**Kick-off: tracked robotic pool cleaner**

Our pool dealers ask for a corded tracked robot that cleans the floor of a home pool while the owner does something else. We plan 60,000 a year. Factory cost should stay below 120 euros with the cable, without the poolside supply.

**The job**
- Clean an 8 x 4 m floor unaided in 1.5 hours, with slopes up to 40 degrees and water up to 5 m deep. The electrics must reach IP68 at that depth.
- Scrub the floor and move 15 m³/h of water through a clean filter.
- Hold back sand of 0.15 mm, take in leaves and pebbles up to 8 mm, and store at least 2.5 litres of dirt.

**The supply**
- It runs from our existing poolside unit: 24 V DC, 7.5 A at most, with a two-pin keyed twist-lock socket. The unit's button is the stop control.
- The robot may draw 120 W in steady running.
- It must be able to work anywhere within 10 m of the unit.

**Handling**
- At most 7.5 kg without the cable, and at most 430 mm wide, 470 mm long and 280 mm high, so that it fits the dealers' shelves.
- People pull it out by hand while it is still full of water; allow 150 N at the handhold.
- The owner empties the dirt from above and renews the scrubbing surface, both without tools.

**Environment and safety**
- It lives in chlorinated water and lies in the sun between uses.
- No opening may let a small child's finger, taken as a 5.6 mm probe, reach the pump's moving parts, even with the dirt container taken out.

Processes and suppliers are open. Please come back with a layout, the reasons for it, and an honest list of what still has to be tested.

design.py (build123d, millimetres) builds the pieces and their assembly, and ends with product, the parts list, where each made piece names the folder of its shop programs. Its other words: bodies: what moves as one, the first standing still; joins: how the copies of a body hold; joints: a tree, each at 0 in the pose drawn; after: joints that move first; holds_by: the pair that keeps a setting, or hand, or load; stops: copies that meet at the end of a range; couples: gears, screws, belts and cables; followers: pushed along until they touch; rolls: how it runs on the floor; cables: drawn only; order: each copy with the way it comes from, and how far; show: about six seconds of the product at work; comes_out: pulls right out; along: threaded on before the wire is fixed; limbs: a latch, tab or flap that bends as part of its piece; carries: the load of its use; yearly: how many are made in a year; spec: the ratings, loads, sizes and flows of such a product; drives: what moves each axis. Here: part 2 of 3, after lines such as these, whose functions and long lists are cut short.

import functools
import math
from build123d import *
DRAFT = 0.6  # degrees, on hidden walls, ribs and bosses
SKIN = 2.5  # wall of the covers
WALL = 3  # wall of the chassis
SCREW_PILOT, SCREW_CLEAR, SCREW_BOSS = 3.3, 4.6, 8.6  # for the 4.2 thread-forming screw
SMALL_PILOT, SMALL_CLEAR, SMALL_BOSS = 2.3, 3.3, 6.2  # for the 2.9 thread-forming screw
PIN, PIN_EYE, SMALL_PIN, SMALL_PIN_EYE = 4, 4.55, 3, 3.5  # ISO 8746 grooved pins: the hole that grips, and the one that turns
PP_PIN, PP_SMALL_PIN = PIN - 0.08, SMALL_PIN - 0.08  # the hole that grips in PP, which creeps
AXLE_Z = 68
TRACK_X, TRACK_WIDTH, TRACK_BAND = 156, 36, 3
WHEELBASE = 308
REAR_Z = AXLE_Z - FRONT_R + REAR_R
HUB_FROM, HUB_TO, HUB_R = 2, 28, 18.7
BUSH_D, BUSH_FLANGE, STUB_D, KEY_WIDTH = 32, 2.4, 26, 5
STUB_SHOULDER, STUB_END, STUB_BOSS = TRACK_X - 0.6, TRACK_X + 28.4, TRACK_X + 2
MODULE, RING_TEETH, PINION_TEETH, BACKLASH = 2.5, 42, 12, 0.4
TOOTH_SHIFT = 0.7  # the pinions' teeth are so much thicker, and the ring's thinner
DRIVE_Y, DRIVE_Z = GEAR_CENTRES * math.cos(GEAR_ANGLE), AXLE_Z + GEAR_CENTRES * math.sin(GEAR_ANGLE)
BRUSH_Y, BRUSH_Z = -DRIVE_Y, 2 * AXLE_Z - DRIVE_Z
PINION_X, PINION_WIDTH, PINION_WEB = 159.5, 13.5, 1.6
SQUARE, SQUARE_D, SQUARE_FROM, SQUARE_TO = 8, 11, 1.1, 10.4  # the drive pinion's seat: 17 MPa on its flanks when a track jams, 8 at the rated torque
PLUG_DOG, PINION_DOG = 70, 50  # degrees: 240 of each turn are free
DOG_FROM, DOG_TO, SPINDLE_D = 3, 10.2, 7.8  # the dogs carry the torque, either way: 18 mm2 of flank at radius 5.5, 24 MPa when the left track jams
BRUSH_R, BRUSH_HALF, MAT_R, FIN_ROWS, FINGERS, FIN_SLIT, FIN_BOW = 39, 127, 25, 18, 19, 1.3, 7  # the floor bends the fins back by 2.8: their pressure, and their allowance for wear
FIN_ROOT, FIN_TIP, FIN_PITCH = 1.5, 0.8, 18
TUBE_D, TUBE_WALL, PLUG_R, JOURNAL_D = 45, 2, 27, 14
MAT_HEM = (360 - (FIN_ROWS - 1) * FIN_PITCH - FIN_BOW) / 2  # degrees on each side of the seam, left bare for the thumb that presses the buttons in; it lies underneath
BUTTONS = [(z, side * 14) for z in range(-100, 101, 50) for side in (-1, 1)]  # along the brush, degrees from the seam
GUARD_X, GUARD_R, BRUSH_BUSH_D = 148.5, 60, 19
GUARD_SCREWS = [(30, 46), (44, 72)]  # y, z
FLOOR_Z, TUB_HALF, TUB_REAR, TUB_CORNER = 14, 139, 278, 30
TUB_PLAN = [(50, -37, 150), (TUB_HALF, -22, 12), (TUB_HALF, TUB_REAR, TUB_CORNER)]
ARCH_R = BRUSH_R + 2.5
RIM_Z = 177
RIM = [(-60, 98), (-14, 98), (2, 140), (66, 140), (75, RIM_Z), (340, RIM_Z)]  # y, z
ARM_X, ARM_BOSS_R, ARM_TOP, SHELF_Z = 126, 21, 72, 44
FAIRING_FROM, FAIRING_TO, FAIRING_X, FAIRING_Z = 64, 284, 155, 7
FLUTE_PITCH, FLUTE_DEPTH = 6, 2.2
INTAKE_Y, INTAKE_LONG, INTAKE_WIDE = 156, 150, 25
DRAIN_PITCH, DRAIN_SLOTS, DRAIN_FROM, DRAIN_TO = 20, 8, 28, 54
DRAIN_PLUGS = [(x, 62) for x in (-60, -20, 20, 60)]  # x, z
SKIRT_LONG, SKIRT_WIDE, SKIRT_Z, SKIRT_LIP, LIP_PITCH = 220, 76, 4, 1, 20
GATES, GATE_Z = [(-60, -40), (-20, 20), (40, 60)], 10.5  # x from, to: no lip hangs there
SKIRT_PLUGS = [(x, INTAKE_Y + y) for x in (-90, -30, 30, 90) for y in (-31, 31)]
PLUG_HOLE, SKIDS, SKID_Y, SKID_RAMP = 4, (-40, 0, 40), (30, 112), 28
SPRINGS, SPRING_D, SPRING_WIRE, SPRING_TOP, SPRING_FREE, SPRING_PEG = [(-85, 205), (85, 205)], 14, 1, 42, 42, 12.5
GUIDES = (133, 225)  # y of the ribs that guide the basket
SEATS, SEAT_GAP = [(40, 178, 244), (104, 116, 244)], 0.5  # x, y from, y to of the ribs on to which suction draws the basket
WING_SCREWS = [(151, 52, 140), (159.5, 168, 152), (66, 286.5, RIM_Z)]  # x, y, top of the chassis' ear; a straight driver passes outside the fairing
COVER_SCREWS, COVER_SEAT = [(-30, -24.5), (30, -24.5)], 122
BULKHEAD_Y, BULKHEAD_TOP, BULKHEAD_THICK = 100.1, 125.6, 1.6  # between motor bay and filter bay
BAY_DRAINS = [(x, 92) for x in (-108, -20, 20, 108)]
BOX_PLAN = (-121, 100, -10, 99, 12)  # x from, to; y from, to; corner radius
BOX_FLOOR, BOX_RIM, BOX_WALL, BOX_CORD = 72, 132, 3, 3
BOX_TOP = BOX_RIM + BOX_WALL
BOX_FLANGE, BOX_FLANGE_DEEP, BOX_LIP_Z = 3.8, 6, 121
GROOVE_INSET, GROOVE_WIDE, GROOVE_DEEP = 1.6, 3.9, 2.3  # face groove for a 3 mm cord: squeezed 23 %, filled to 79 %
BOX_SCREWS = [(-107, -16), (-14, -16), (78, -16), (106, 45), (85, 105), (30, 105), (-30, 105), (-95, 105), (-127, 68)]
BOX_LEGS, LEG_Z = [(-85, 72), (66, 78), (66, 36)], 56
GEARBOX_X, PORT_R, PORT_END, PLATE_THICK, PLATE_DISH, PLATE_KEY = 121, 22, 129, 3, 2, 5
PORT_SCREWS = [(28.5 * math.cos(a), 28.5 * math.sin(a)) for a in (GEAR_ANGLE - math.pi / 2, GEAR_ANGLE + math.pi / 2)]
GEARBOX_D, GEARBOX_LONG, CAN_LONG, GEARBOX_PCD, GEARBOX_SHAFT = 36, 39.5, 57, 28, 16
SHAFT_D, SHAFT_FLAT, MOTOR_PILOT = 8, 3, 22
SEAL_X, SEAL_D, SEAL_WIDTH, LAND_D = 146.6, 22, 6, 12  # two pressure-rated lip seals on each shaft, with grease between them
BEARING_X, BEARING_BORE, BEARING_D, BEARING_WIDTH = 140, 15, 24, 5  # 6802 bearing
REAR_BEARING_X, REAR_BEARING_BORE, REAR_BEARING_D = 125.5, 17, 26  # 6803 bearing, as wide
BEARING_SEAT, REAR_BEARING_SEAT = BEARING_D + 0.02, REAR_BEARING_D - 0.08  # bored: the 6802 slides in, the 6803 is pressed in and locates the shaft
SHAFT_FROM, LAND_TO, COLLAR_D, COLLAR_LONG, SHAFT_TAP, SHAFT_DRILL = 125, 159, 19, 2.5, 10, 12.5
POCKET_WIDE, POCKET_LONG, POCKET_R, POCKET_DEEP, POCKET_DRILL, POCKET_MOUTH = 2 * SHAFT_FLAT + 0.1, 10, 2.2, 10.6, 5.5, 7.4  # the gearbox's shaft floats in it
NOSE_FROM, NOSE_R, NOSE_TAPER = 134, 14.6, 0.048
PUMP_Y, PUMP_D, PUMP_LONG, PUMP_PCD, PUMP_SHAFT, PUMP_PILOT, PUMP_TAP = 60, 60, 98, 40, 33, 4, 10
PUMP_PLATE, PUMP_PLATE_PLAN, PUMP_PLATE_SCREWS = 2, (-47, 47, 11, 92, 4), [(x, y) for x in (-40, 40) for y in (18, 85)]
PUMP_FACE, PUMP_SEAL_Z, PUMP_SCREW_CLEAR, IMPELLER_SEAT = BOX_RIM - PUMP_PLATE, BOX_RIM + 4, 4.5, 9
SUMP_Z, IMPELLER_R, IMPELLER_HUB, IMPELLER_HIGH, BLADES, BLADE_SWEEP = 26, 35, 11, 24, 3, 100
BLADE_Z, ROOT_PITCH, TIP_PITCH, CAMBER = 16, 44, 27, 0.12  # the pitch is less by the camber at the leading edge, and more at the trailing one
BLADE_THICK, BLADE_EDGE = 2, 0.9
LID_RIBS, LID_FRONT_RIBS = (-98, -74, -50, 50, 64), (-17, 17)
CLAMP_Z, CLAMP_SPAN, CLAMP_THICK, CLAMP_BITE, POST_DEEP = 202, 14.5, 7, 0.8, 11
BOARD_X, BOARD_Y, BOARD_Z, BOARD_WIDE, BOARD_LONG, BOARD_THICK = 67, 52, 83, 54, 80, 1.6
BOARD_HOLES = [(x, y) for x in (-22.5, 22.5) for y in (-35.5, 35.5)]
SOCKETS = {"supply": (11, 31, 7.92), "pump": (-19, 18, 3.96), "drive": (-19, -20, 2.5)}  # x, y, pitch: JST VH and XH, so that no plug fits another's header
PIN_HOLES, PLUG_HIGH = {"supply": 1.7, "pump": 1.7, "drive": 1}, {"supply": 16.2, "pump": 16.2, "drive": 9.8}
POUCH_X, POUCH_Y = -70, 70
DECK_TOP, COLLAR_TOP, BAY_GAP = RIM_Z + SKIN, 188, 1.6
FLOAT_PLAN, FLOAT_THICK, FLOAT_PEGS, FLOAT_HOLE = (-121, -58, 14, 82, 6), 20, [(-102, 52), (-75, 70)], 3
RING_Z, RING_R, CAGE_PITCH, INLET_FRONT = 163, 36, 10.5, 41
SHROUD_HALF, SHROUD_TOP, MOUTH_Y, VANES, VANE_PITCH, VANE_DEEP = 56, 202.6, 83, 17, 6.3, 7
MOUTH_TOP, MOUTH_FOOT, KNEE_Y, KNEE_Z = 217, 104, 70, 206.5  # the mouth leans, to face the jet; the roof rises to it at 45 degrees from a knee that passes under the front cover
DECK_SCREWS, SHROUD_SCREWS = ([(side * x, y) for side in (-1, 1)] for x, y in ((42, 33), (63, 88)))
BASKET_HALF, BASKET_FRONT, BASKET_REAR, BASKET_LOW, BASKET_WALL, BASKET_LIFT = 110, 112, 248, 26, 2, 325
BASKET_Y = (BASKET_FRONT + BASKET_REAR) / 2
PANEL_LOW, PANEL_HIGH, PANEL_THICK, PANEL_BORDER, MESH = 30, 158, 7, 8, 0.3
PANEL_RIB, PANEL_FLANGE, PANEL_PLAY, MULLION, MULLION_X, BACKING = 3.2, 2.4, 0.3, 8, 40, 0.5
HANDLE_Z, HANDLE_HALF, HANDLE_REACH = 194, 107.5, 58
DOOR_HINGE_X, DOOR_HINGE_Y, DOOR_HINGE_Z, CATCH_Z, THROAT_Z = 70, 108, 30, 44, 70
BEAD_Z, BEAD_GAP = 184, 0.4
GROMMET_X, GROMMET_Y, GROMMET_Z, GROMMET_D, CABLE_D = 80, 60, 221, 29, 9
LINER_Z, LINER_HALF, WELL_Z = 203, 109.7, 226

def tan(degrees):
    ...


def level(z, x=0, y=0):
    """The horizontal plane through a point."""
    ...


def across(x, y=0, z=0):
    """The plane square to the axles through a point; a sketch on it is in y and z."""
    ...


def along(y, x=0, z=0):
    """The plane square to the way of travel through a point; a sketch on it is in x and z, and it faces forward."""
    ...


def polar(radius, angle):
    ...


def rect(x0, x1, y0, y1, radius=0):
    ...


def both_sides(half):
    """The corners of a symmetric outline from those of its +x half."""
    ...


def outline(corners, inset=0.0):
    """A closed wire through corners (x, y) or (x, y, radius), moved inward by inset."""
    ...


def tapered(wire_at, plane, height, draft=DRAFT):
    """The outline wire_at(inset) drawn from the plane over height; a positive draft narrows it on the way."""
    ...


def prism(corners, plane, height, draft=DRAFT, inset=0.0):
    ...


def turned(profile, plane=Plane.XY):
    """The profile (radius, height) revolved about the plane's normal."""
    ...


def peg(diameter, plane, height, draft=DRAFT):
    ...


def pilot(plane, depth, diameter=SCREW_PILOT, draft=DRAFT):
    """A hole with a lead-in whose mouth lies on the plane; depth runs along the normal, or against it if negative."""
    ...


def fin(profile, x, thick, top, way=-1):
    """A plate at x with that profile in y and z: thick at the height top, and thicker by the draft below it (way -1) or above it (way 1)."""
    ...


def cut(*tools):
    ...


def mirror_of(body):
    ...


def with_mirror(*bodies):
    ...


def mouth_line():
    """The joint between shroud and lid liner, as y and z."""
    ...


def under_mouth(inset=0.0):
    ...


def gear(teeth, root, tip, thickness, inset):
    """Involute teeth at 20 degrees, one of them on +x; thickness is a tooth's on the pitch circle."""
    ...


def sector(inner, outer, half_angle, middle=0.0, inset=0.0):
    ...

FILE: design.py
def pinion_blank(seat, hub_r, rim_r):
    """Teeth, a web at the height seat, and a hub that is cored free of the rim."""
    pitch_r = MODULE * PINION_TEETH / 2
    add(tapered(lambda inset: gear(PINION_TEETH, pitch_r - 1.1 * MODULE, pitch_r + MODULE, (math.pi * MODULE - BACKLASH) / 2 + TOOTH_SHIFT, inset), level(0), PINION_WIDTH, 0.8))
    cut(peg(19, level(PINION_WIDTH), seat + PINION_WEB - PINION_WIDTH, 2), turned([(hub_r, 0), (rim_r, 0), (rim_r - 0.15, seat - 1), (hub_r + 0.15, seat - 1)]))


def hexagon(flats):
    return [tuple(polar(flats / math.sqrt(3), k * math.pi / 3))[:2] for k in range(6)]


def shaft_flat(z, gap=0.0, draft=0.0):
    """What a flat takes off a motor's shaft above z."""
    return prism(rect(SHAFT_FLAT + gap, 9, -9, 9), level(z), 20, draft)


def dog(inner, outer, start, angle, z, height):
    """A ring's sector from start on through angle."""
    return tapered(lambda inset: sector(inner, outer, angle / 2, start + angle / 2, inset), level(z), height)


def make_drive_pinion():
    half, mouth = SQUARE / 2 + 0.12, LAND_D / 2 + 0.1
    with BuildPart() as pinion:
        pinion_blank(SQUARE_TO, 7.9, 9.7)
        cut(prism(rect(-half, half, -half, half, 0.6), level(0), SQUARE_TO), turned([(0, 0), (mouth, 0), (mouth - 0.4, SQUARE_FROM + 0.1), (half - 0.3, SQUARE_FROM + 0.9), (0, SQUARE_FROM + 0.9)]),
            peg(SCREW_CLEAR, level(0), PINION_WIDTH, 0))
    return pinion.part


def make_brush_pinion():
    """Turns on the plug's journal and spindle until its dog meets the plug's."""
    bore, eye = JOURNAL_D / 2 + 0.2, SPINDLE_D / 2 + 0.2
    with BuildPart() as pinion:
        pinion_blank(DOG_TO, 8.8, 10.2)
        cut(pilot(level(0), DOG_TO, 2 * bore), peg(2 * eye, level(0), PINION_WIDTH, 0))
        add(dog(eye + 0.1, bore + 0.5, 0.3, PINION_DOG, DOG_TO, DOG_FROM + 0.3 - DOG_TO))
    return pinion.part


# ---------------------------------------------------------------- brush

def button(z, angle):
    """The plane on the brush tube's outside at one of the mat's buttons; it faces the axis."""
    out = polar(1, math.radians(angle))
    return Plane(origin=out * TUBE_D / 2 + Vector(0, 0, z), z_dir=-out)


def make_brush_mat():
    """Wraps round the tube and buttons into it along both edges, so that the owner renews it with the roller in place."""
    # Moulded curled, as it lies on the tube, and not flat
    finger = (2 * BRUSH_HALF + FIN_SLIT) / FINGERS
    fin = [(MAT_R - 1, -FIN_ROOT / 2), (BRUSH_R, -FIN_TIP / 2), (BRUSH_R, FIN_TIP / 2), (MAT_R - 1, FIN_ROOT / 2)]
    with BuildPart() as mat:
        add(turned(rect(TUBE_D / 2, MAT_R, -BRUSH_HALF, BRUSH_HALF)))
        cut(prism([(TUBE_D / 2 - 1, -0.5), (MAT_R + 1, -0.8), (MAT_R + 1, 0.8), (TUBE_D / 2 - 1, 0.5)], level(-BRUSH_HALF), 2 * BRUSH_HALF, 0))
        add([pull_plug(button(*at), TUBE_WALL + 0.2) for at in BUTTONS])
        fingers = []
        for k in range(FINGERS):
            bow = FIN_BOW * (2 * k / (FINGERS - 1) - 1) ** 2  # the rows are bowed, to sweep dirt toward the middle
            first = prism(fin, level(k * finger - BRUSH_HALF), finger - FIN_SLIT, 0)
            fingers += [first.rotate(Axis.Z, MAT_HEM + row * FIN_PITCH + bow) for row in range(FIN_ROWS)]
        add(fingers)
    return mat.part


def make_brush_tube():
    with BuildPart() as tube:
        with BuildSketch():
            Circle(TUBE_D / 2)
            Circle(TUBE_D / 2 - TUBE_WALL, mode=Mode.SUBTRACT)
        extrude(amount=BRUSH_HALF, both=True)
        cut(*(peg(PLUG_HOLE, button(*at).offset(-1), TUBE_WALL + 2, 0) for at in BUTTONS))
    return tube.part


def make_brush_plug():
    """Flange, journal, dog and spindle; its spigot is cemented into the tube. The screw seats on the spindle and leaves the pinion free."""
    bore, face, foot = TUBE_D / 2 - TUBE_WALL - 0.05, 3, PINION_X - BRUSH_HALF
    neck, end, r, spindle = foot + DOG_FROM, foot + DOG_TO + PINION_WEB + 0.3, JOURNAL_D / 2, SPINDLE_D / 2
    with BuildPart() as plug:
        add(turned([(bore - 2.3, -18), (bore - 0.8, -18), (bore - 0.17, -17), (bore, 0), (PLUG_R, 0), (PLUG_R - 0.1, face), (r + 0.25, face), (r - 0.04, neck),
                    (spindle + 0.08, neck), (spindle, end - 0.4), (spindle - 0.4, end), (0, end), (0, foot), (3.9, foot), (4.3, 0), (bore - 2.6, 0)]))
        add(dog(spindle - 0.5, r - 0.1, -PLUG_DOG, PLUG_DOG, neck, DOG_TO - DOG_FROM - 0.1))
        cut(pilot(level(end), foot - end - 1), *(peg(5, level(-1, x, y), face + 2, 0) for x in (-10.5, 10.5) for y in (-10.5, 10.5)))  # the holes flood the tube
    return plug.part


def make_brush_bushing():
    r, bore = BRUSH_BUSH_D / 2, JOURNAL_D / 2 + 0.15
    with BuildPart() as bush:
        add(turned([(bore + 0.8, 0), (r + 2.5, 0), (r + 2.5, 2), (r + 0.03, 2), (r - 0.17, 21.4), (r - 0.7, 22), (bore, 22), (bore + 0.23, 0.6)]))
    return bush.part


def nose_r(x):
    """The radius of the drive flange's nose at x from the middle."""
    return NOSE_R - NOSE_TAPER * (x - NOSE_FROM)


def make_left_guard():
    """Closes the inner side of the front wheel and holds the brush's bearing. On the right it also ties the drive flange's nose to the stub axle, which keeps the pinion in mesh."""
    axle, brush, outer = across(GUARD_X, 0, AXLE_Z), across(BRUSH_HALF + 5.3, BRUSH_Y, BRUSH_Z), STUB_SHOULDER - GUARD_X
    with BuildPart() as guard:
        add(turned([(0, 0), (GUARD_R - 5, 0), (GUARD_R, outer - 2.8), (GUARD_R - 0.1, outer - 0.4), (GUARD_R - 2.6, outer - 0.4), (GUARD_R - 6, SKIN), (HUB_R - 1.6, SKIN), (HUB_R - 1.8, outer), (0, outer)], axle))
        add(turned([(0, 0), (12.2, 0), (12.4, GUARD_X + 1 - brush.origin.X), (12.2, TRACK_X - brush.origin.X), (0, TRACK_X - brush.origin.X)], brush))
        add(prism([(2, AXLE_Z + 56), (4, 137, 3), (36, 134, 3), (38, AXLE_Z + 42)], across(GUARD_X + 2), SKIN) - peg(2 * GUARD_R - 7, axle, 10, 0))  # ear over the slot for the drive
        cut(pilot(axle, 10, STUB_D + 1.1), peg(BRUSH_BUSH_D, brush, 26), pilot(across(GUARD_X, DRIVE_Y, DRIVE_Z), 10, 2 * nose_r(GUARD_X) + 0.3), *(peg(SCREW_CLEAR, across(GUARD_X - 1, *at), 5, 0) for at in GUARD_SCREWS))
    return guard.part


def make_right_guard():
    with BuildPart() as guard:
        add(mirror_of(make_left_guard()))
    return guard.part


# ---------------------------------------------------------------- chassis

def tub_plan(inset):
    return prism(both_sides(TUB_PLAN), level(FLOOR_Z - 10), 190 + inset, -DRAFT, inset + 10 * tan(DRAFT))


def tub_body(inset):
    """The tub, inset below its outer face, with the arch over the brush and its hollow posts."""
    top, back = BRUSH_Z + ARCH_R, BRUSH_Y + ARCH_R
    with BuildPart() as body:
        add(tub_plan(inset))
        add(prism([(-80, FLOOR_Z), (TUB_REAR + 0.6, FLOOR_Z, 12), (TUB_REAR + 20, 250), (-80, 250)], across(-200), 400, 0, inset), mode=Mode.INTERSECT)
        arch_room = prism([(-90, top), (back - 0.4, top, ARCH_R - 1), (back + 0.5, -10), (-90, -10)], across(-200), 400, 0, -inset)
        cut(arch_room & prism(rect(-TUB_HALF, TUB_HALF, -100, 100), level(0), 100, DRAFT, WALL - 0.4 - 3 * inset))
        cut(*(peg(9.4 + 2 * inset, level(seat - WALL + inset, *at), low - seat, -1) for seat, low, places in ((COVER_SEAT, 60, COVER_SCREWS), (LEG_Z, 0, BOX_LEGS)) for at in places))
    return body.part


def stub_axle(y, z, root):
    """A hollow axle with a slot for the bushing's lug and a boss for the wheel's screw."""
    base, long, r = across(root, y, z), STUB_END - root, STUB_D / 2
    tube = turned([(r - 3.2, 0), (r + long * tan(DRAFT), 0), (r, long - 0.6), (r - 0.6, long), (r - 2.2, long)], base)
    slot = prism(rect(-KEY_WIDTH / 2, KEY_WIDTH / 2, 5, 20), across(STUB_END - 22, y, z), 23, -DRAFT)
    return [tube - slot, peg(SCREW_BOSS + 0.2, base, STUB_BOSS - root)]


def beside_arm():
    """The room outward of the inner face of the rear wheel's arm."""
    return prism([(ARM_X - 0.9, 240), (ARM_X + 0.6, 380), (260, 380), (260, 240)], level(-40), 280, 0)


def fairing_line(inset):
    """The section of the skirt inside the track, inset below its outer face."""
    return [(TUB_HALF - 1, SHELF_Z + 2 - 1.7 * inset), (151 - 0.92 * inset, 27 - 0.4 * inset, 20 - inset), (FAIRING_X - inset, FAIRING_Z)]


def chassis_side():
    """What stands out from the left wall: stub axles, the arm of the rear wheel, rib, fairing and bosses."""
    rear, wall = across(ARM_X, WHEELBASE, REAR_Z), TUB_HALF - 1
    plate = prism([(255, FLOOR_Z + 6), (WHEELBASE, REAR_Z - ARM_BOSS_R + 1), (WHEELBASE, REAR_Z + ARM_BOSS_R - 1), (255, ARM_TOP + 2)], across(ARM_X - 2), 7, 1).fuse(peg(2 * ARM_BOSS_R + 1.4, rear.offset(-2), 7, 1))
    plate &= beside_arm() & prism([(100, 0), (ARM_X + 2.4, 0), (ARM_X + 3.5, 100), (100, 100)], along(360), 140, 0)
    reach = STUB_SHOULDER - ARM_X
    barrel = turned([(ARM_BOSS_R - 2.9, 1), (ARM_BOSS_R + 0.3, 1), (ARM_BOSS_R, reach - 1), (ARM_BOSS_R - 2.3, reach - 1)], rear)
    spokes = [prism(rect(STUB_D / 2 - 1, ARM_BOSS_R - 1, -1.1, 1.1), rear.offset(1).rotated((45 + 90 * k, 0, 0)), reach - 1) for k in range(4)]
    rib = [(58, 74), (236, SHELF_Z), (WHEELBASE - ARM_BOSS_R + 1.5, SHELF_Z)]
    rib = prism([*rib, *((y, z + WALL) for y, z in rib[::-1])], across(ARM_X + 1), 150 - ARM_X)
    brow = prism([(250, ARM_TOP - 1), (WHEELBASE, REAR_Z + ARM_BOSS_R - 2.6), (WHEELBASE, REAR_Z + ARM_BOSS_R - 0.2), (250, ARM_TOP + 1.6)], across(ARM_X + 1), wall - ARM_X)
    fairing = prism(fairing_line(0) + fairing_line(2.6)[::-1], along(FAIRING_TO), FAIRING_TO - FAIRING_FROM, 0) & prism(rect(FAIRING_FROM, FAIRING_TO - 0.1, -10, 60), across(wall - 1), 20, 1)
    ears = [prism([(wall, y - 9), (x + 5.5, y - 7.5, 4), (x + 5.5, y + 7.5, 4), (wall, y + 9)], level(z + 1), -5, 0) & prism(rect(y - 20, y + 20, z - WALL, z), across(x + 8), wall - x - 8, -DRAFT, 8 * tan(DRAFT)) for x, y, z in WING_SCREWS[:2]]
    x, y, z = WING_SCREWS[1]
    ears[1] -= prism([(x - SCREW_CLEAR / 2, y - SCREW_CLEAR / 2, 2), (x + 8, y - SCREW_CLEAR / 2 - 0.2), (x + 8, y + SCREW_CLEAR / 2 + 0.2), (x - SCREW_CLEAR / 2, y + SCREW_CLEAR / 2, 2)], level(z + 1), -6, 0)
    ears += [prism([(wall, z - 1), (x, z - 1), (x, z - WALL), (wall, z - 17)], along(y + 10), 20, 0) & prism(rect(at - 1.2, at + 1.2, z - 20, z), across(wall), 24) for at in (y - FLUTE_PITCH, y + FLUTE_PITCH)]
    x, y, z = WING_SCREWS[2]
    ears.append(prism([(x - 9, TUB_REAR), (x - 6, y + 5, 4), (x + 6, y + 5, 4), (x + 9, TUB_REAR)], level(z + 1), -5, 0) & prism(rect(x - 20, x + 20, z - WALL, z), along(y - 14), -28, DRAFT, -14 * tan(DRAFT)))
    bosses = [peg(SCREW_BOSS, across(wall, *at), GUARD_X - wall) for at in GUARD_SCREWS]
    stays = [(math.degrees(math.atan2(z - AXLE_Z, y)), math.hypot(y, z - AXLE_Z) - 3) for y, z in GUARD_SCREWS] + [(100, 30), (290, 30)]  # round the front axle's root
    stays = [prism(rect(STUB_D / 2 - 1, far, -1.2, 1.2), across(wall, 0, AXLE_Z), GUARD_X - wall - 0.4).rotate(Axis((0, 0, AXLE_Z), (1, 0, 0)), angle) for angle, far in stays]
    return [plate, barrel, *spokes, rib, brow, fairing, *ears, *bosses, *stays, *stub_axle(0, AXLE_Z, wall), *stub_axle(WHEELBASE, REAR_Z, ARM_X + 1)]


def flutes():
    """Upright ribs round the rear of the tub, and on the strip over the brush."""
    half = FLUTE_PITCH / 4
    side = [prism(rect(y - half, y + half, 112 - 0.115 * y, 200), across(100), 60, 0) for y in range(66, 273, FLUTE_PITCH)]
    rear = [prism(rect(x - half, x + half, 80, 200), along(300), 40, 0) for x in range(FLUTE_PITCH // 2, 106, FLUTE_PITCH)]
    front = [prism(rect(x - half, x + half, BRUSH_Z + ARCH_R + 1, 100), along(-15), 40, 0) for x in range(FLUTE_PITCH // 2, 124, FLUTE_PITCH)]
    band = tub_plan(-FLUTE_DEPTH) - tub_plan(1)
    return [bar & band for bar in side + rear + front]


def rim_trim(inset=0.0):
    return prism([*RIM, (340, -40), (-60, -40)], across(-220), 440, 0, inset)


def bulkhead(height):
    """The wall behind the motor box: the chassis has the part below its joint, whose edge a lip of the box holds against the suction; the inner cover has the part above."""
    return prism(rect(-150, 150, BULKHEAD_Y - BULKHEAD_THICK / 2, BULKHEAD_Y + BULKHEAD_THICK / 2), level(BULKHEAD_TOP + 0.3 * (height > 0)), height, -0.5)


def make_chassis():
    floor, top, cradle = FLOOR_Z + WALL, BRUSH_Z + ARCH_R, nose_r(TUB_HALF - 2) + 0.2
    slot = rect(-INTAKE_LONG / 2, INTAKE_LONG / 2, INTAKE_Y - INTAKE_WIDE / 2, INTAKE_Y + INTAKE_WIDE / 2, 3)
    with BuildPart() as chassis:
        add([tub_body(0), *with_mirror(*flutes())])
        cut(prism([(-70, top - 0.5), (-15, top - 0.5), (-14, 60), (-3, 49), (2, 0), (-70, 0)], across(-200), 400, 0))  # the cheeks are cut back for the brush's bearings
        add(with_mirror(*chassis_side()))
        cut(tub_body(WALL))
        add(rim_trim(), mode=Mode.INTERSECT)
        add([peg(9.4 + 2 * WALL, level(COVER_SEAT, *at), 90 - COVER_SEAT, -1) - peg(9.4, level(COVER_SEAT - WALL, *at), 60 - COVER_SEAT, -1) for at in COVER_SCREWS])
        guides = [prism(rect(BASKET_HALF + 1.6, TUB_HALF + 0.4, y - 2, y + 2), level(floor - 1), 130, 0.55) & tub_plan(1) for y in GUIDES]
        guides.append(prism(rect(84, 88, BASKET_REAR + 1.6, TUB_REAR + 4), level(floor - 1), 130, 0.55) & tub_body(1))
        ramps = prism([(SKID_Y[0] - 4, FLOOR_Z + 1), (SKID_Y[0] + SKID_RAMP, FAIRING_Z, 30), (SKID_Y[1] - SKID_RAMP, FAIRING_Z, 30), (SKID_Y[1] + 4, FLOOR_Z + 1)], across(-100), 200, 0)
        add([prism(rect(x - 1.6, x + 1.6, 0, INTAKE_Y), level(FLOOR_Z + 1), -10, 1) & ramps for x in SKIDS])  # their 14 degree ramps ride up over a drain cover
        add(with_mirror(*(prism(rect(x - 1.1, x + 1.1, near, far), level(floor - 1), BASKET_LOW - 1 - SEAT_GAP - floor) for x, near, far in SEATS)))
        add(with_mirror(prism(rect(MULLION_X - 2, MULLION_X + 2, BULKHEAD_Y, BASKET_FRONT - 1), level(floor - 1), BOX_LIP_Z - 1 - floor, 0.55),
                        prism(rect(MULLION_X - 2, MULLION_X + 2, BASKET_REAR + 1, TUB_REAR + 4), level(floor - 1), 130, 0.55) & tub_body(1)))  # they back the basket's mullions
        add([turned([(4.45, 0), (7, 0), (6.9, 3), (5.3, 3), (4.5, 2.2)], level(LEG_Z, *at)) for at in BOX_LEGS])  # sockets for the motor box's legs
        add([*with_mirror(*guides), prism(slot, level(floor - 1), 13, DRAFT, -2.2), *(peg(SPRING_PEG, level(floor, *at), 5, 8) for at in SPRINGS)])
        add(bulkhead(floor - 1 - BULKHEAD_TOP) & tub_plan(1) - [prism(rect(x - 4.7, x + 4.7, y - 9, y), level(BOX_RIM - 12.4), 8, -1) for x, y in BOX_SCREWS if y > BULKHEAD_Y])
        cut(*(prism(rect(x - 12, x + 12, y - 3, y + 3, 2), level(FLOOR_Z - 1), 5, 0) for x, y in BAY_DRAINS))
        drains = [prism(rect(x - 8, x + 8, DRAIN_FROM, DRAIN_TO, 2), along(TUB_REAR + 2), 6, 0) for x in ((k - (DRAIN_SLOTS - 1) / 2) * DRAIN_PITCH for k in range(DRAIN_SLOTS))]
        cut(prism(slot, level(FLOOR_Z - 1), 20), *drains, *(peg(PLUG_HOLE, along(TUB_REAR + 2, x, z), 6, 0) for x, z in DRAIN_PLUGS), *(peg(PLUG_HOLE, level(FLOOR_Z - 1, *at), 5, 0) for at in SKIRT_PLUGS),
            *(peg(7, level(floor + 6, *at), -6, 4) for at in SPRINGS),
            *(peg(SCREW_CLEAR, level(z - 4, *at), 6, 0) for z, places in ((COVER_SEAT, COVER_SCREWS), (LEG_Z, BOX_LEGS)) for at in places),
            *with_mirror(*(peg(SCREW_CLEAR, level(z - 4, x, y), 6, 0) for x, y, z in WING_SCREWS[::2]), *(pilot(across(GUARD_X, *at), -14) for at in GUARD_SCREWS),
                         pilot(across(STUB_BOSS, 0, AXLE_Z), -19), pilot(across(STUB_BOSS, WHEELBASE, REAR_Z), -29)),
            prism([(DRIVE_Y - cradle, DRIVE_Z - cradle, cradle - 0.3), (DRIVE_Y + cradle, DRIVE_Z - cradle, cradle - 0.3), (DRIVE_Y + cradle + 0.8, 150), (DRIVE_Y - cradle - 0.8, 150)], across(-TUB_HALF - 4), 9, 0))  # cradle for the drive flange's nose
    return chassis.part


def bay_plan():
    """The basket's outline with its door's hinges."""
    near, far, front = DOOR_HINGE_X - 3.6, DOOR_HINGE_X + 5.6, DOOR_HINGE_Y - 3.3
    return both_sides([(near, BASKET_FRONT), (near, front, 1), (far, front, 1), (far, BASKET_FRONT), (BASKET_HALF, BASKET_FRONT, 4), (BASKET_HALF, BASKET_REAR, 4)])


def make_inner_cover():
    """Closes the filter bay and joins it to the pump, so that the pump draws through the basket and not through the covers' seams."""
    under, foot, lean, front = level(RIM_Z + 1), BOX_TOP + 0.3, (RIM_Z - FLOOR_Z) * tan(DRAFT) + 1.4, BULKHEAD_Y - 2
    deck = both_sides([(26, PUMP_Y - RING_R - 4.5, 10), (48, 26.5, 5), (SHROUD_HALF + 1, INLET_FRONT - 1), (SHROUD_HALF + 1, 69), (70, 78, 4), (70, front), (TUB_HALF + lean, front, 1), (TUB_HALF + lean, TUB_REAR + lean, TUB_CORNER + lean)])
    deck[-6:-3] = [(-112, front), (-112, INLET_FRONT + 2, 6), (-SHROUD_HALF - 1, INLET_FRONT + 2)]  # on the right it reaches over the floats
    x, y, _ = WING_SCREWS[2]
    ear = [(x - 9, TUB_REAR), (x - 6, y + 4.6, 4), (x + 6, y + 4.6, 4), (x + 9, TUB_REAR)]
    tooth, ring = prism(rect(-1.3, 1.3, RING_R + 0.6, RING_R + 6), under, foot - RIM_Z - 1), level(RIM_Z + 1, 0, PUMP_Y)
    with BuildPart() as cover:
        add([prism(deck, level(RIM_Z), SKIN, 1), *with_mirror(prism(ear, level(RIM_Z), SKIN, 1))])
        add(prism(bay_plan(), level(RIM_Z + 1), COLLAR_TOP - RIM_Z - 1, 1, -BAY_GAP - 2.4) - prism(rect(-SHROUD_HALF - 0.3, SHROUD_HALF + 0.3, 90, 120), level(DECK_TOP), 20, -1))  # collar round the basket
        add([bulkhead(RIM_Z + 1 - BULKHEAD_TOP) & tub_plan(WALL + 0.3) - prism(rect(*BOX_PLAN), level(foot), -20, -DRAFT, -BOX_FLANGE - 0.3),
             prism(both_sides([(SHROUD_HALF, INLET_FRONT, 5), (SHROUD_HALF, BULKHEAD_Y + 0.6)]), under, foot - RIM_Z - 1), peg(2 * RING_R + 5.2, ring, foot - RIM_Z - 1)])
        cut(prism(rect(-SHROUD_HALF, SHROUD_HALF, INLET_FRONT, 120, 5), level(RIM_Z), -50, -DRAFT, SKIN), peg(2 * RING_R, level(RING_Z, 0, PUMP_Y), -30, -DRAFT))  # the pump's inlet, open to the filter bay
        add([peg(2 * RING_R + 5.2, ring, RING_Z - RIM_Z - 1), *(peg(SCREW_BOSS, level(RIM_Z + 1, *at), -11) for at in SHROUD_SCREWS), *(peg(FLOAT_HOLE + 0.7, level(RIM_Z + 1, *at), 3 - 2 * FLOAT_THICK, 0.25) for at in FLOAT_PEGS)])
        add([Pos(0, PUMP_Y) * tooth.rotate(Axis.Z, CAGE_PITCH * k) for k in range(-10, 11)])  # gaps of 5.3 at most keep a child's finger from the impeller; the box lid's rim holds the teeth's ends
        cut(peg(2 * RING_R, level(RING_Z, 0, PUMP_Y), 40, -DRAFT), prism(bay_plan(), level(RIM_Z - 1), 20, -DRAFT, -BAY_GAP), prism(bay_plan(), level(COLLAR_TOP - 1), 1.2, -35, -BAY_GAP),
            *(pilot(level(DECK_TOP, *at), -14) for at in SHROUD_SCREWS), *(peg(SCREW_CLEAR, level(RIM_Z - 1, *at), 5, 0) for at in DECK_SCREWS),
            *(peg(SCREW_BOSS, level(BOX_TOP, x, y), 4.4) for x, y in BOX_SCREWS if y > BULKHEAD_Y and abs(x) > SHROUD_HALF),  # room for the heads of the box's screws
            *with_mirror(peg(SCREW_CLEAR, level(RIM_Z - 1, *WING_SCREWS[2][:2]), 5, 0)))
    return cover.part


def pull_plug(plane, wall=WALL):
    """A rubber plug that is pulled through a wall."""
    r = PLUG_HOLE / 2
    return turned([(0, -0.5), (r, -0.5), (r, wall), (r + 0.8, wall), (r + 0.8, wall + 0.6), (1.2, wall + 3.4), (0, wall + 3.4)], plane)


def make_drain_flap():
    half = DRAIN_SLOTS * DRAIN_PITCH / 2 + 3
    with BuildPart() as flap:
        add(prism(rect(-half, half, DRAIN_FROM - 4, DRAIN_PLUGS[0][1] + 6, 3), level(0), -1.5, 0))
        add([pull_plug(level(0, *at)) for at in DRAIN_PLUGS])
    return flap.part


def make_intake_skirt():
    edge = rect(-SKIRT_LONG / 2, SKIRT_LONG / 2, INTAKE_Y - SKIRT_WIDE / 2, INTAKE_Y + SKIRT_WIDE / 2, 4)
    with BuildPart() as skirt:
        add(prism(edge, level(FLOOR_Z), SKIRT_Z - FLOOR_Z))
        cut(prism(edge, level(FLOOR_Z - 2), -10, -DRAFT, SKIRT_LIP), prism(edge, level(FLOOR_Z + 1), -5, 0, 13))
        cut(*(prism(rect(x - 0.6, x + 0.6, 0, 300), level(FLOOR_Z - 2), -10, 0) for x in range(-100, 101, LIP_PITCH)))  # slits: 0.3 N folds a lip over a stone
        cut(*(prism(rect(*gate, 0, 300), level(GATE_Z), -10, 0) for gate in GATES))  # the flow sweeps pebbles and twigs in through them, whichever way the robot runs
        add([pull_plug(level(FLOOR_Z, *at)) for at in SKIRT_PLUGS])
    return skirt.part


def make_throat_seal():
    """Stretched round the intake's collar. Suction draws the basket's door down on to its lip, which leans inward, so that the water presses it up."""
    slot = rect(-INTAKE_LONG / 2, INTAKE_LONG / 2, INTAKE_Y - INTAKE_WIDE / 2, INTAKE_Y + INTAKE_WIDE / 2, 3)
    floor, top = FLOOR_Z + WALL, BASKET_LOW - 2
    with BuildPart() as seal:
        add([prism(slot, level(floor), 2, 0, -8), prism(slot, level(floor + 1), top - floor - 1, 30, -8)])
        cut(prism(slot, level(floor + 2), top - floor, 30, -6.3), prism(slot, level(floor - 1), 10, DRAFT, -2.1))
    return seal.part


def make_trim_float():
    """Two lie high up over the drive's side, so that the robot sinks upright and weighs about 5 N in water."""
    with BuildPart() as block:
        add(prism(rect(*FLOAT_PLAN), level(0), FLOAT_THICK, 0))
        cut(*(peg(FLOAT_HOLE, level(0, *at), FLOAT_THICK, 0) for at in FLOAT_PEGS))
    return block.part


def make_basket_spring():
    with BuildPart() as spring:
        with BuildSketch():
            Circle(SPRING_D / 2)
            Circle(SPRING_D / 2 - SPRING_WIRE, mode=Mode.SUBTRACT)
        extrude(amount=SPRING_TOP - FLOOR_Z - WALL)
    return spring.part


# ---------------------------------------------------------------- sealed motor unit

def port(x):
    """The plane square to the drive's axis at x on the right side; it faces outward."""
    return Plane(origin=(-x, DRIVE_Y, DRIVE_Z), x_dir=(0, -1, 0), z_dir=(-1, 0, 0))


def port_screw(x, k):
    return Plane(origin=(-x, DRIVE_Y + PORT_SCREWS[k][0], DRIVE_Z + PORT_SCREWS[k][1]), x_dir=(0, -1, 0), z_dir=(-1, 0, 0))


def box_body(inset):
    """The motor box, inset below its outer face: a tub with a sump for the pump motor, cut back over the brush."""
    with BuildPart() as body:
        add(prism(rect(*BOX_PLAN), level(BOX_RIM + inset), BOX_FLOOR - BOX_RIM, DRAFT, inset))
        add(prism([(-28, 100), (10, BOX_FLOOR - 0.5), (10, 40), (140, 40), (140, 160), (-28, 160)], across(-150), 300, 0, inset), mode=Mode.INTERSECT)
        add(peg(PUMP_D + 10 - 2 * inset, level(BOX_FLOOR + 1 + inset, 0, PUMP_Y), SUMP_Z - BOX_FLOOR - 1))
    return body.part

def make_motor_box():
    plan, floor, tail = rect(*BOX_PLAN), BOX_FLOOR + BOX_WALL, PUMP_D / 2 + 0.2
    with BuildPart() as box:
        add([box_body(0), prism(plan, level(BOX_RIM), -BOX_FLANGE_DEEP, DRAFT, -BOX_FLANGE), peg(2 * PORT_R + 6.2, port(GEARBOX_X - 9), PORT_END - GEARBOX_X + 9)])
        add([peg(SCREW_BOSS, level(BOX_RIM, *at), -12) for at in BOX_SCREWS] + [peg(SCREW_BOSS, level(BOX_FLOOR + 1, *at), LEG_Z - BOX_FLOOR - 1) for at in BOX_LEGS]
            + [peg(SMALL_BOSS + 1.4, port_screw(GEARBOX_X - 9, k), PORT_END - GEARBOX_X + 9) for k in (0, 1)])
        add(prism(rect(BOX_PLAN[0] + 14, BOX_PLAN[1] - 14, BULKHEAD_Y + 1.2, BOX_PLAN[3] + BOX_FLANGE - 0.1), level(BOX_RIM - BOX_FLANGE_DEEP + 0.5), BOX_LIP_Z - BOX_RIM + BOX_FLANGE_DEEP - 0.5, 2))  # lip behind the bulkhead
        cut(box_body(BOX_WALL), prism(plan, level(BOX_RIM), -GROOVE_DEEP, 1, GROOVE_INSET - GROOVE_WIDE) - prism(plan, level(BOX_RIM), -GROOVE_DEEP, -1, GROOVE_INSET))  # room, and the O-ring's groove
        rib = prism([(tail, SUMP_Z + 2), (tail + 2.4, SUMP_Z + 2), (tail + 2.4, SUMP_Z + 30), (tail + 0.2, SUMP_Z + 20)], along(2), 4, 0) & prism(rect(0, 40, -1.2, 1.2), level(SUMP_Z), 31)
        add([Pos(0, PUMP_Y) * rib.rotate(Axis.Z, 60 * k) for k in range(6)])  # they cradle the pump motor's tail
        add([peg(SMALL_BOSS, level(floor - 1, BOARD_X + x, BOARD_Y + y), BOARD_Z - floor + 1) for x, y in BOARD_HOLES]
            + [prism(rect(POUCH_X - 15, POUCH_X + 15, POUCH_Y + y - 0.9, POUCH_Y + y + 0.9), level(floor - 1), 9) for y in (-13, 13)])
        long = PORT_END - GEARBOX_X
        cut(turned([(0, -8), (GEARBOX_D / 2 + 0.6, -8), (GEARBOX_D / 2 + 0.7, 0), (PORT_R, 0), (PORT_R + 0.08, long - 0.8), (PORT_R + 0.7, long), (0, long)], port(GEARBOX_X)),
            *(pilot(level(BOX_RIM, *at), -13) for at in BOX_SCREWS), *(pilot(level(LEG_Z, *at), 15) for at in BOX_LEGS), *(pilot(port_screw(PORT_END, k), -7.5, SMALL_PILOT) for k in (0, 1)),
            *(pilot(level(BOARD_Z, BOARD_X + x, BOARD_Y + y), -8.8, SMALL_PILOT) for x, y in BOARD_HOLES))
    return box.part


def post_room(x, rear):
    """The room over the lid from the leaning front of one of the cable clamp's posts back to rear. Its floor falls, as draft."""
    front, half = GROMMET_Y - CLAMP_THICK - POST_DEEP, SCREW_BOSS / 2 + 0.3
    room = prism([(front - 0.7, BOX_TOP + 0.6), (BOX_PLAN[3], BOX_TOP), (400, BOX_TOP), (400, CLAMP_Z + 8), (front, CLAMP_Z + 8)], across(x - half), 2 * half, 0)
    return room & prism(rect(x - 20, x + 20, 0, rear), level(BOX_RIM), 100, 0)


def pump_screws(z):
    return [level(z, *tuple(Vector(0, PUMP_Y) + polar(PUMP_PCD / 2, math.radians(45 + 90 * k)))[:2]) for k in range(4)]


def screw_channel(inset):
    """The closed ring in the lid that takes the heads of the pump motor's screws, inset into the lid's wall."""
    inner, outer = PUMP_PCD / 2 - 4.8 - inset, PUMP_PCD / 2 + 4.8 + inset
    return turned([(inner, 0), (outer, 0), (outer - 0.2, 3.7 + inset), (inner + 0.2, 3.7 + inset)], level(BOX_RIM, 0, PUMP_Y))


def make_box_lid():
    """Only the pump's shaft and the cable's socket pass through it: the pump plate's screws end in blind bosses."""
    plan, pump, seat = rect(*BOX_PLAN), level(BOX_RIM, 0, PUMP_Y), GROMMET_Y - CLAMP_THICK
    posts, r, low = [GROMMET_X + side * CLAMP_SPAN for side in (-1, 1)], SEAL_D / 2, PUMP_SEAL_Z - BOX_RIM
    tower, play = low + 2 * SEAL_WIDTH + 1, BOX_WALL + 0.3
    with BuildPart() as lid:
        add([prism(plan, level(BOX_RIM), BOX_WALL, 1, -BOX_FLANGE), *(peg(SCREW_BOSS + 1.4, level(BOX_RIM, *at), BOX_WALL, 1) for at in BOX_SCREWS)])
        add(prism(plan, level(BOX_RIM), -6, 1, play).fuse(prism(plan, level(BOX_RIM - 6), -1.5, 30, play + 6 * tan(1))) - prism(plan, level(BOX_RIM), -8, -1, play + 2.6))  # spigot with a lead-in
        add([peg(SEAL_D + 6.4, pump, tower), screw_channel(2.6), *(peg(SCREW_BOSS + 1.4, level(BOX_TOP, *at), RIM_Z - BOX_TOP, 1) for at in DECK_SCREWS),
             *(peg(SCREW_BOSS + 0.4, level(BOX_TOP, *at), 12) for at in PUMP_PLATE_SCREWS)])
        add([prism(rect(x - 1.1, x + 1.1, BOX_PLAN[2] + 4.8, rear), level(BOX_RIM), -10)
             for places, rear in ((LID_RIBS, BOX_PLAN[3] - 4.8), (LID_FRONT_RIBS, PUMP_PLATE_PLAN[2] - 1)) for x in places])  # against the water's pressure
        notches = [Pos(0, PUMP_Y) * prism(rect(-0.96, 0.96, RING_R + 0.95, RING_R + 8), level(BOX_TOP - 1), 4, -4).rotate(Axis.Z, CAGE_PITCH / 2 * k) for k in range(-21, 22)]
        rim = turned([(RING_R - 0.6, -0.8), (RING_R + 4.5, -0.8), (RING_R + 4.46, 2.5), (RING_R - 0.56, 2.5)], level(BOX_TOP, 0, PUMP_Y))
        add((rim - notches) & prism(rect(-50, 50, 46.5, 110), level(BOX_TOP - 2), 6, 0))  # the teeth of the inlet's cage stand in every second notch; the others keep the rim thin
        for x in posts:  # posts for the cable clamp, each on a pad
            add(prism([(seat - POST_DEEP - 0.7, BOX_TOP + 0.6), (BOX_PLAN[3], BOX_TOP), (BOX_PLAN[3], BOX_TOP - 1), (seat - POST_DEEP - 0.8, BOX_TOP - 1)], across(x - SCREW_BOSS / 2 - 0.3), SCREW_BOSS + 0.6, 0))
            add([body & post_room(x, seat) for body in (prism(rect(x - 1.4, x + 1.4, BOX_RIM, CLAMP_Z), along(seat), POST_DEEP + 2, -DRAFT), peg(SCREW_BOSS, along(seat, x, CLAMP_Z), POST_DEEP + 2, -DRAFT))])
        bore = MOTOR_PILOT / 2 + 0.05
        cut(turned([(0, 0), (bore + 0.4, 0), (bore, 0.4), (bore, 2.3), (6, 2.3), (6, low), (r - 0.06, low), (r + 0.05, tower - 1), (r + 0.5, tower), (0, tower)], pump), screw_channel(0),
            peg(16.2, level(BOX_RIM - 1, GROMMET_X, GROMMET_Y), 5, 0), *(peg(SCREW_CLEAR, level(BOX_RIM - 1, *at), 5, 0) for at in BOX_SCREWS), *(pilot(level(BOX_RIM, *at), 12) for at in PUMP_PLATE_SCREWS),
            *(pilot(level(RIM_Z, *at), -12) for at in DECK_SCREWS), *(peg(5.4, level(BOX_RIM, *at), RIM_Z - 14.5 - BOX_RIM, 1) for at in DECK_SCREWS),
            *(pilot(along(seat, x, CLAMP_Z), POST_DEEP + 2) for x in posts))
    return lid.part


def pump_plate_holes():
    """Diameter and place of each."""
    return [(MOTOR_PILOT + 0.3, (0, PUMP_Y)), *((PUMP_SCREW_CLEAR, tuple(at.origin)[:2]) for at in pump_screws(0)), *((SCREW_CLEAR, at) for at in PUMP_PLATE_SCREWS)]


def make_pump_plate():
    """Carries the pump motor, metal on metal, and spreads its 23 W of loss over 70 cm2 of the wet lid: the motor runs some 25 K above the water."""
    with BuildPart() as plate:
        add(prism(rect(*PUMP_PLATE_PLAN), level(0), PUMP_PLATE, 0))
        cut(*(peg(diameter, level(0, *at), PUMP_PLATE, 0) for diameter, at in pump_plate_holes()))
    return plate.part


def make_cable_clamp():
    """Two alike close solid round the cable; their ribs bite into its jacket and take the pull off the plug."""
    end, r = CLAMP_SPAN + 5, CABLE_D / 2
    with BuildPart() as clamp:
        add(prism(rect(-end, end, -6, 6, 3), level(0), 10, 1))
        add(prism(both_sides([(end + 1, 0), (end + 1, CLAMP_THICK), (9.5, CLAMP_THICK), (6, r + 4.6)]), along(7), 14, 0), mode=Mode.INTERSECT)
        groove = [(r, 0), (r, 2.6), (r - CLAMP_BITE, 3.4), (r - CLAMP_BITE, 4.2), (r, 5)]
        cut(turned([(0, 0), *groove, *((a, 14 - b) for a, b in groove[::-1]), (0, 14)], along(7)),
            *with_mirror(peg(SCREW_CLEAR, level(-1, CLAMP_SPAN), 12, 0), prism(rect(6.4, 9.4, -3.4, 3.4, 1), level(2.8), 8, -1)))
    return clamp.part


def make_motor_plate():
    bore, r, floor = MOTOR_PILOT / 2 + 0.05, GEARBOX_D / 2, PLATE_THICK - PLATE_DISH
    with BuildPart() as plate:
        add(turned([(bore, -PLATE_DISH), (r + 0.3, -PLATE_DISH), (r + 0.5, 0), (PORT_R - 0.1, 0), (PORT_R - 0.1, PLATE_THICK), (r - 0.9, PLATE_THICK), (r - 1, floor), (bore, floor)]))
        with BuildSketch():
            with PolarLocations(GEARBOX_PCD / 2, 4, 45):
                Circle(1.7)
            with PolarLocations(PORT_R, 2):  # for the flange's keys, which take the torque
                Rectangle(8.2, PLATE_KEY + 0.2)
        extrude(amount=PLATE_THICK, both=True, mode=Mode.SUBTRACT)
    return plate.part


def make_drive_flange():
    """Clamps the motor plate, seals the box's port, and holds the output shaft's lip seals and two bearings, which keep the pinion's side load (210 N in a jam) off the gearbox."""
    low, face, seat, end, r = PLATE_THICK, PORT_END - GEARBOX_X, BEARING_X - GEARBOX_X, LAND_TO - GEARBOX_X, BEARING_SEAT / 2
    lip, step, rear, mouth = SEAL_D / 2, SEAL_X - GEARBOX_X, REAR_BEARING_SEAT / 2, REAR_BEARING_X - GEARBOX_X
    shoulder, tip = mouth + BEARING_WIDTH, nose_r(LAND_TO)
    with BuildPart() as flange:
        add(turned([(17.3, low), (PORT_R - 2.4, low), (PORT_R - 2, low + 0.6), (PORT_R - 1.95, face), (PORT_R + 3, face), (PORT_R + 2.9, face + 3), (NOSE_R + 1.6, face + 3), (NOSE_R, NOSE_FROM - GEARBOX_X),
                    (nose_r(LAND_TO - 0.6), end - 0.6), (tip - 0.6, end), (lip + 0.5, end), (lip + 0.05, end - 0.8), (lip - 0.06, step), (10.6, step), (10.6, seat + BEARING_WIDTH), (r, seat + BEARING_WIDTH), (r, seat),
                    (r + 0.2, seat - 0.8), (r + 0.3, shoulder), (rear, shoulder), (rear, mouth + 0.3), (rear + 0.4, mouth - 0.3), (rear + 2.3, mouth - 0.3), (rear + 2.4, face), (17.2, face)]))
        ears = [(-y, z) for y, z in PORT_SCREWS]
        add([peg(9, level(face, *at), 3, 1) for at in ears] + with_mirror(prism(rect(PORT_R - 4, PORT_R - 2.55, -PLATE_KEY / 2, PLATE_KEY / 2), level(low + 0.2), -2.8, 1)))
        cut(*(peg(SMALL_CLEAR, level(face - 1, *at), 5, 0) for at in ears))
    return flange.part


def shaft_steps():
    """The output shaft's outside as (diameter, x), from the gearbox to the pinion. Each seat is smaller than the one before, so that nothing is pressed over the seals' land, and a 20 degree cone leads the lips on to it."""
    collar, land = REAR_BEARING_X + BEARING_WIDTH, BEARING_X + BEARING_WIDTH + 0.5
    return [(REAR_BEARING_BORE - 1, SHAFT_FROM), (REAR_BEARING_BORE, SHAFT_FROM + 0.5), (REAR_BEARING_BORE, collar), (COLLAR_D, collar), (COLLAR_D, collar + COLLAR_LONG), (BEARING_BORE + 2, collar + COLLAR_LONG),
            (BEARING_BORE + 2, BEARING_X), (BEARING_BORE, BEARING_X), (BEARING_BORE, land - 0.5), (BEARING_BORE - 1, land), (LAND_D, land), (LAND_D, LAND_TO), (SQUARE_D, LAND_TO + 1.4),
            (SQUARE_D, PINION_X + SQUARE_TO - 0.5), (SQUARE_D - 1, PINION_X + SQUARE_TO)]


def make_output_shaft():
    low, end, drill = SHAFT_FROM - GEARBOX_X, PINION_X + SQUARE_TO - GEARBOX_X, POCKET_DRILL / 2
    thread = [(2, end), (2, end - SHAFT_TAP), (1.65, end - SHAFT_TAP), (1.65, end - SHAFT_DRILL), (0, end - SHAFT_DRILL - 1.65 * tan(31))]
    bore = [(0, low + POCKET_DEEP + drill * tan(31)), (drill, low + POCKET_DEEP), (drill, low + POCKET_MOUTH / 2 - drill), (POCKET_MOUTH / 2, low)]
    flat = prism(rect(SQUARE / 2, 9, -9, 9), level(end), SQUARE_FROM - SQUARE_TO, 0)
    with BuildPart() as shaft:
        add(turned([(d / 2, x - GEARBOX_X) for d, x in shaft_steps()] + thread + bore))
        cut(*(flat.rotate(Axis.Z, 90 * k) for k in range(4)), prism(rect(-POCKET_WIDE / 2, POCKET_WIDE / 2, -POCKET_LONG / 2, POCKET_LONG / 2, POCKET_R), level(low), POCKET_DEEP, 0))
    return shaft.part


def blade_z(r, share):
    """The height of a blade's middle face at radius r, that share of the way from its leading edge to its trailing one."""
    pitch = ROOT_PITCH + (TIP_PITCH - ROOT_PITCH) * (r - IMPELLER_HUB) / (IMPELLER_R - IMPELLER_HUB)
    return BLADE_Z + pitch * BLADE_SWEEP / 360 * (share - 0.5 - CAMBER * share * (1 - share))


def blade_loft(inner, outer, top, bottom, margin=0.0):
    """A helical body along one blade, from bottom(z, half) to top(z, half) about the blade's middle face at z; half is half the blade's thickness there."""
    sections = []
    for k in range(7):
        angle = (BLADE_SWEEP + 2 * margin) * k / 6 - margin
        share = angle / BLADE_SWEEP
        half = BLADE_EDGE / 2 + 2 * (BLADE_THICK - BLADE_EDGE) * share * (1 - share)
        corners = [(r, face(blade_z(r, share), half)) for r, face in ((inner, bottom), (outer, bottom), (outer, top), (inner, top))]
        sections.append((Plane.XZ * outline(corners)).rotate(Axis.Z, -angle))
    return Solid.make_loft(sections)


def make_impeller():
    with BuildPart() as impeller:
        add(peg(2 * IMPELLER_HUB, level(0), IMPELLER_HIGH, 0.9))
        blade = blade_loft(IMPELLER_HUB - 1, IMPELLER_R, lambda z, half: z + half, lambda z, half: z - half)
        root = blade_loft(IMPELLER_HUB - 1.2, IMPELLER_HUB + 2, lambda z, half: z + 0.3, lambda z, half: 0.5, 2.4) & peg(2 * IMPELLER_HUB + 0.2, level(0), IMPELLER_HIGH, -0.9)  # under a blade the hub's draft runs the other way
        add([body.rotate(Axis.Z, 360 * k / BLADES) for k in range(BLADES) for body in (blade, root)])
        cut(peg(2 * IMPELLER_HUB - 5.4, level(IMPELLER_HIGH), IMPELLER_SEAT + 2 - IMPELLER_HIGH, 1), turned([(6.5, 0), (8.7, 0), (8.5, IMPELLER_SEAT - 0.5), (6.7, IMPELLER_SEAT - 0.5)]),
            peg(SCREW_CLEAR, level(0), IMPELLER_HIGH, 0), pilot(level(0), IMPELLER_SEAT, SHAFT_D + 0.1, 0.7) - shaft_flat(0.6, 0.11, -0.7))
    return impeller.part


def shroud_plan():
    return both_sides([(28, PUMP_Y - RING_R - 3.5, 24), (SHROUD_HALF, MOUTH_Y - 5, 10), (SHROUD_HALF, BASKET_FRONT - BAY_GAP)])


def shroud_body(inset):
    roof = [(10, DECK_TOP - 2), (PUMP_Y - 2, SHROUD_TOP), (KNEE_Y, KNEE_Z), (130, KNEE_Z + 130 - KNEE_Y), (130, 100), (10, 100)]
    return prism(shroud_plan(), level(DECK_TOP - inset), 50, DRAFT, inset) & prism(roof, across(-80), 160, 0, inset) & under_mouth()


def make_impeller_shroud():
    """Leads the jet up and back into the lid liner; vanes 5.1 apart keep a child's finger out. Two screws behind the front cover free it to be pulled rearward."""
    x, y = SHROUD_SCREWS[1]
    vane = [*mouth_line(), *((at, z - VANE_DEEP) for at, z in mouth_line()[::-1])]
    vanes = [fin(vane, (k - (VANES - 1) / 2) * VANE_PITCH, 1.2, SHROUD_TOP - VANE_DEEP, 1) for k in range(VANES)]
    with BuildPart() as shroud:
        add([shroud_body(0), prism(rect(-x - 5.5, x + 5.5, y - 8, y + 6, 4), level(DECK_TOP), 3)])
        cut(shroud_body(SKIN), *(peg(SCREW_CLEAR, level(DECK_TOP - 1, *at), 5, 0) for at in SHROUD_SCREWS))
        add([vane & shroud_body(SKIN / 2) for vane in vanes])
    return shroud.part


def make_control_board():
    with BuildPart() as board:
        with BuildSketch():
            Rectangle(BOARD_WIDE, BOARD_LONG)
            with Locations(*BOARD_HOLES):
                Circle(1.6, mode=Mode.SUBTRACT)
            for name, (x, y, pitch) in SOCKETS.items():
                with Locations((x, y)), GridLocations(pitch, 0, 2, 1):
                    Circle(PIN_HOLES[name] / 2, mode=Mode.SUBTRACT)
        extrude(amount=BOARD_THICK)
    return board.part


# ---------------------------------------------------------------- filter basket

def basket_inset(z):
    """How far the frame's walls have leant in at that height."""
    return (LINER_Z - z) * tan(DRAFT)


def basket_plan():
    return rect(-BASKET_HALF, BASKET_HALF, BASKET_FRONT, BASKET_REAR, 4)


def basket_body(inset):
    return prism(basket_plan(), level(LINER_Z), BASKET_LOW - LINER_Z, DRAFT, inset)


def make_basket_frame():
    low, high, back = PANEL_LOW + 5, PANEL_LOW + PANEL_HIGH - 5, BASKET_REAR - basket_inset(CATCH_Z)
    lug = [(BASKET_FRONT + 3, DOOR_HINGE_Z - 3.8), (DOOR_HINGE_Y - 3.6, DOOR_HINGE_Z - 3.6, 3.4), (DOOR_HINGE_Y - 3.6, DOOR_HINGE_Z + 3.6, 3.4), (BASKET_FRONT + 3, DOOR_HINGE_Z + 3.8)]
    window = rect(9 - BASKET_HALF, BASKET_HALF - 9, low, high, 3)
    notched = [*window[:1], (-15, low, 2), (-15, CATCH_Z + 16, 2), (15, CATCH_Z + 16, 2), (15, low, 2), *window[1:]]
    with BuildPart() as frame:
        add([basket_body(0), prism(bay_plan(), level(BEAD_Z), 2.4, 0, BEAD_GAP - BAY_GAP)])  # the bead fills the inner cover's collar
        cut(prism(basket_plan(), level(LINER_Z), PANEL_LOW - LINER_Z, DRAFT, BASKET_WALL), prism(basket_plan(), level(BASKET_LOW - 1), 10, -1, 10))
        cut(prism(window, along(BASKET_FRONT + 5), 6, 0), prism(notched, along(BASKET_REAR + 1), 6, 0), *with_mirror(prism(rect(BASKET_FRONT + 15, BASKET_REAR - 15, low, high, 3), across(BASKET_HALF - 5), 6, 0)))
        for y, way in ((BASKET_FRONT, -1), (BASKET_REAR, 1)):  # two mullions behind each long panel; their ribs lean on the chassis under the suction of a full filter
            bar = prism(rect(-MULLION / 2, MULLION / 2, low - 1, high + 1), along(y - way * 5, MULLION_X), -way * 8, 1) & (basket_body(0) - basket_body(BASKET_WALL))
            rib = prism(rect(-1.4, 1.4, low + 1, high), along(y - way * 3, MULLION_X), -way * (3 + BACKING), 1) - basket_body(1)
            add(with_mirror(bar, rib))
        add([*with_mirror(prism(lug, across(DOOR_HINGE_X - 10), 20, 0) & prism(rect(DOOR_HINGE_X - 3.8, DOOR_HINGE_X - 0.2, 20, 40), along(BASKET_FRONT + 3), 12)), prism([(back - 1, CATCH_Z - 1.6), (back + 0.2, CATCH_Z - 1.6), (back + 1.9, CATCH_Z + 1.6), (back + 1.9, CATCH_Z + 2.6), (back - 1, CATCH_Z + 2.6)], across(-6), 12, 0)])
        cut(peg(SMALL_PIN_EYE, across(-80, DOOR_HINGE_Y, DOOR_HINGE_Z), 160, 0), peg(PIN_EYE, across(-120, BASKET_Y, HANDLE_Z), 240, 0))
    return frame.part


def panel_outline(long):
    """The long panels stand in the gaps between the short ones and the frame."""
    half = (BASKET_HALF - 1 if long else (BASKET_REAR - BASKET_FRONT) / 2 - PANEL_THICK - PANEL_PLAY) - BASKET_WALL
    return both_sides([(half - basket_inset(PANEL_LOW), 0, 1), (half - basket_inset(PANEL_LOW + PANEL_HIGH), PANEL_HIGH, 1)])


def mesh(long):
    with BuildPart() as cloth:
        add(prism(panel_outline(long), level(0), MESH, 0, 3))
    return cloth.part


def panel(long):
    """A deep frame with a cross, and on the long sides diagonal braces too, moulded on to its mesh; a flange along the rim grips the mesh's edge."""
    corners, middle = panel_outline(long), PANEL_HIGH / 2
    x, y = corners[0][0] - PANEL_RIB / 2, middle - PANEL_RIB / 2
    fields = [[(0, 0), (x, 0), (x, y)], [(0, 0), (x, y), (0, y)]] if long else [[(0, 0), (x, 0), (x, y), (0, y)]]
    with BuildPart() as frame:
        add(prism(corners, level(0), PANEL_THICK))
        cut(*(prism([(sx * a, middle + sy * b, PANEL_RIB / 2 + 0.8) for a, b in field], level(-1), PANEL_THICK + 2, -1, PANEL_RIB / 2) for field in fields for sx in (-1, 1) for sy in (-1, 1)))
        add(prism(corners, level(0), PANEL_FLANGE, 0, 1) - prism(corners, level(0), PANEL_FLANGE, -2, PANEL_BORDER))
        if long:
            nodes = [(0, middle), *((sx * (x - 1.6), middle + sy * (y - 1.4)) for sx in (-1, 1) for sy in (-1, 1))]
            cut(*(peg(2.8, level(PANEL_THICK, *at), PANEL_FLANGE - PANEL_THICK, 1) for at in nodes))  # cored where the braces meet
        cut(mesh(long))
    return frame.part


def make_long_panel():
    return panel(True)


def make_short_panel():
    return panel(False)


def make_basket_handle():
    arm = [(-6, -6, 5.9), (HANDLE_REACH + 1, -6), (HANDLE_REACH + 1, 6), (-6, 6)]
    with BuildPart() as handle:
        add([prism(both_sides([(HANDLE_HALF, -20), (HANDLE_HALF, HANDLE_REACH, 7)]), level(0), way * 6, 1) for way in (-1, 1)])
        cut(*(prism(both_sides([(HANDLE_HALF - 4, -30), (HANDLE_HALF - 4, HANDLE_REACH - 12, 2)]), level(0), way * 7, -1) for way in (-1, 1)))
        cut(prism(both_sides([(HANDLE_HALF - 2.4, HANDLE_REACH - 10, 1), (HANDLE_HALF - 2.4, HANDLE_REACH - 2.4, 4.6)]), level(-6), 9.6, 1))  # the bar is a channel
        add(prism(arm, across(-120), 240, 0), mode=Mode.INTERSECT)
        cut(peg(PP_PIN, across(-120), 240, 0))
    return handle.part


def throat(inset):
    slot = rect(-INTAKE_LONG / 2, INTAKE_LONG / 2, INTAKE_Y - INTAKE_WIDE / 2, INTAKE_Y + INTAKE_WIDE / 2, 3)
    return prism(slot, level(BASKET_LOW - 2 - inset), THROAT_Z - BASKET_LOW + 2 + 2 * inset, DRAFT, inset - 4.8)
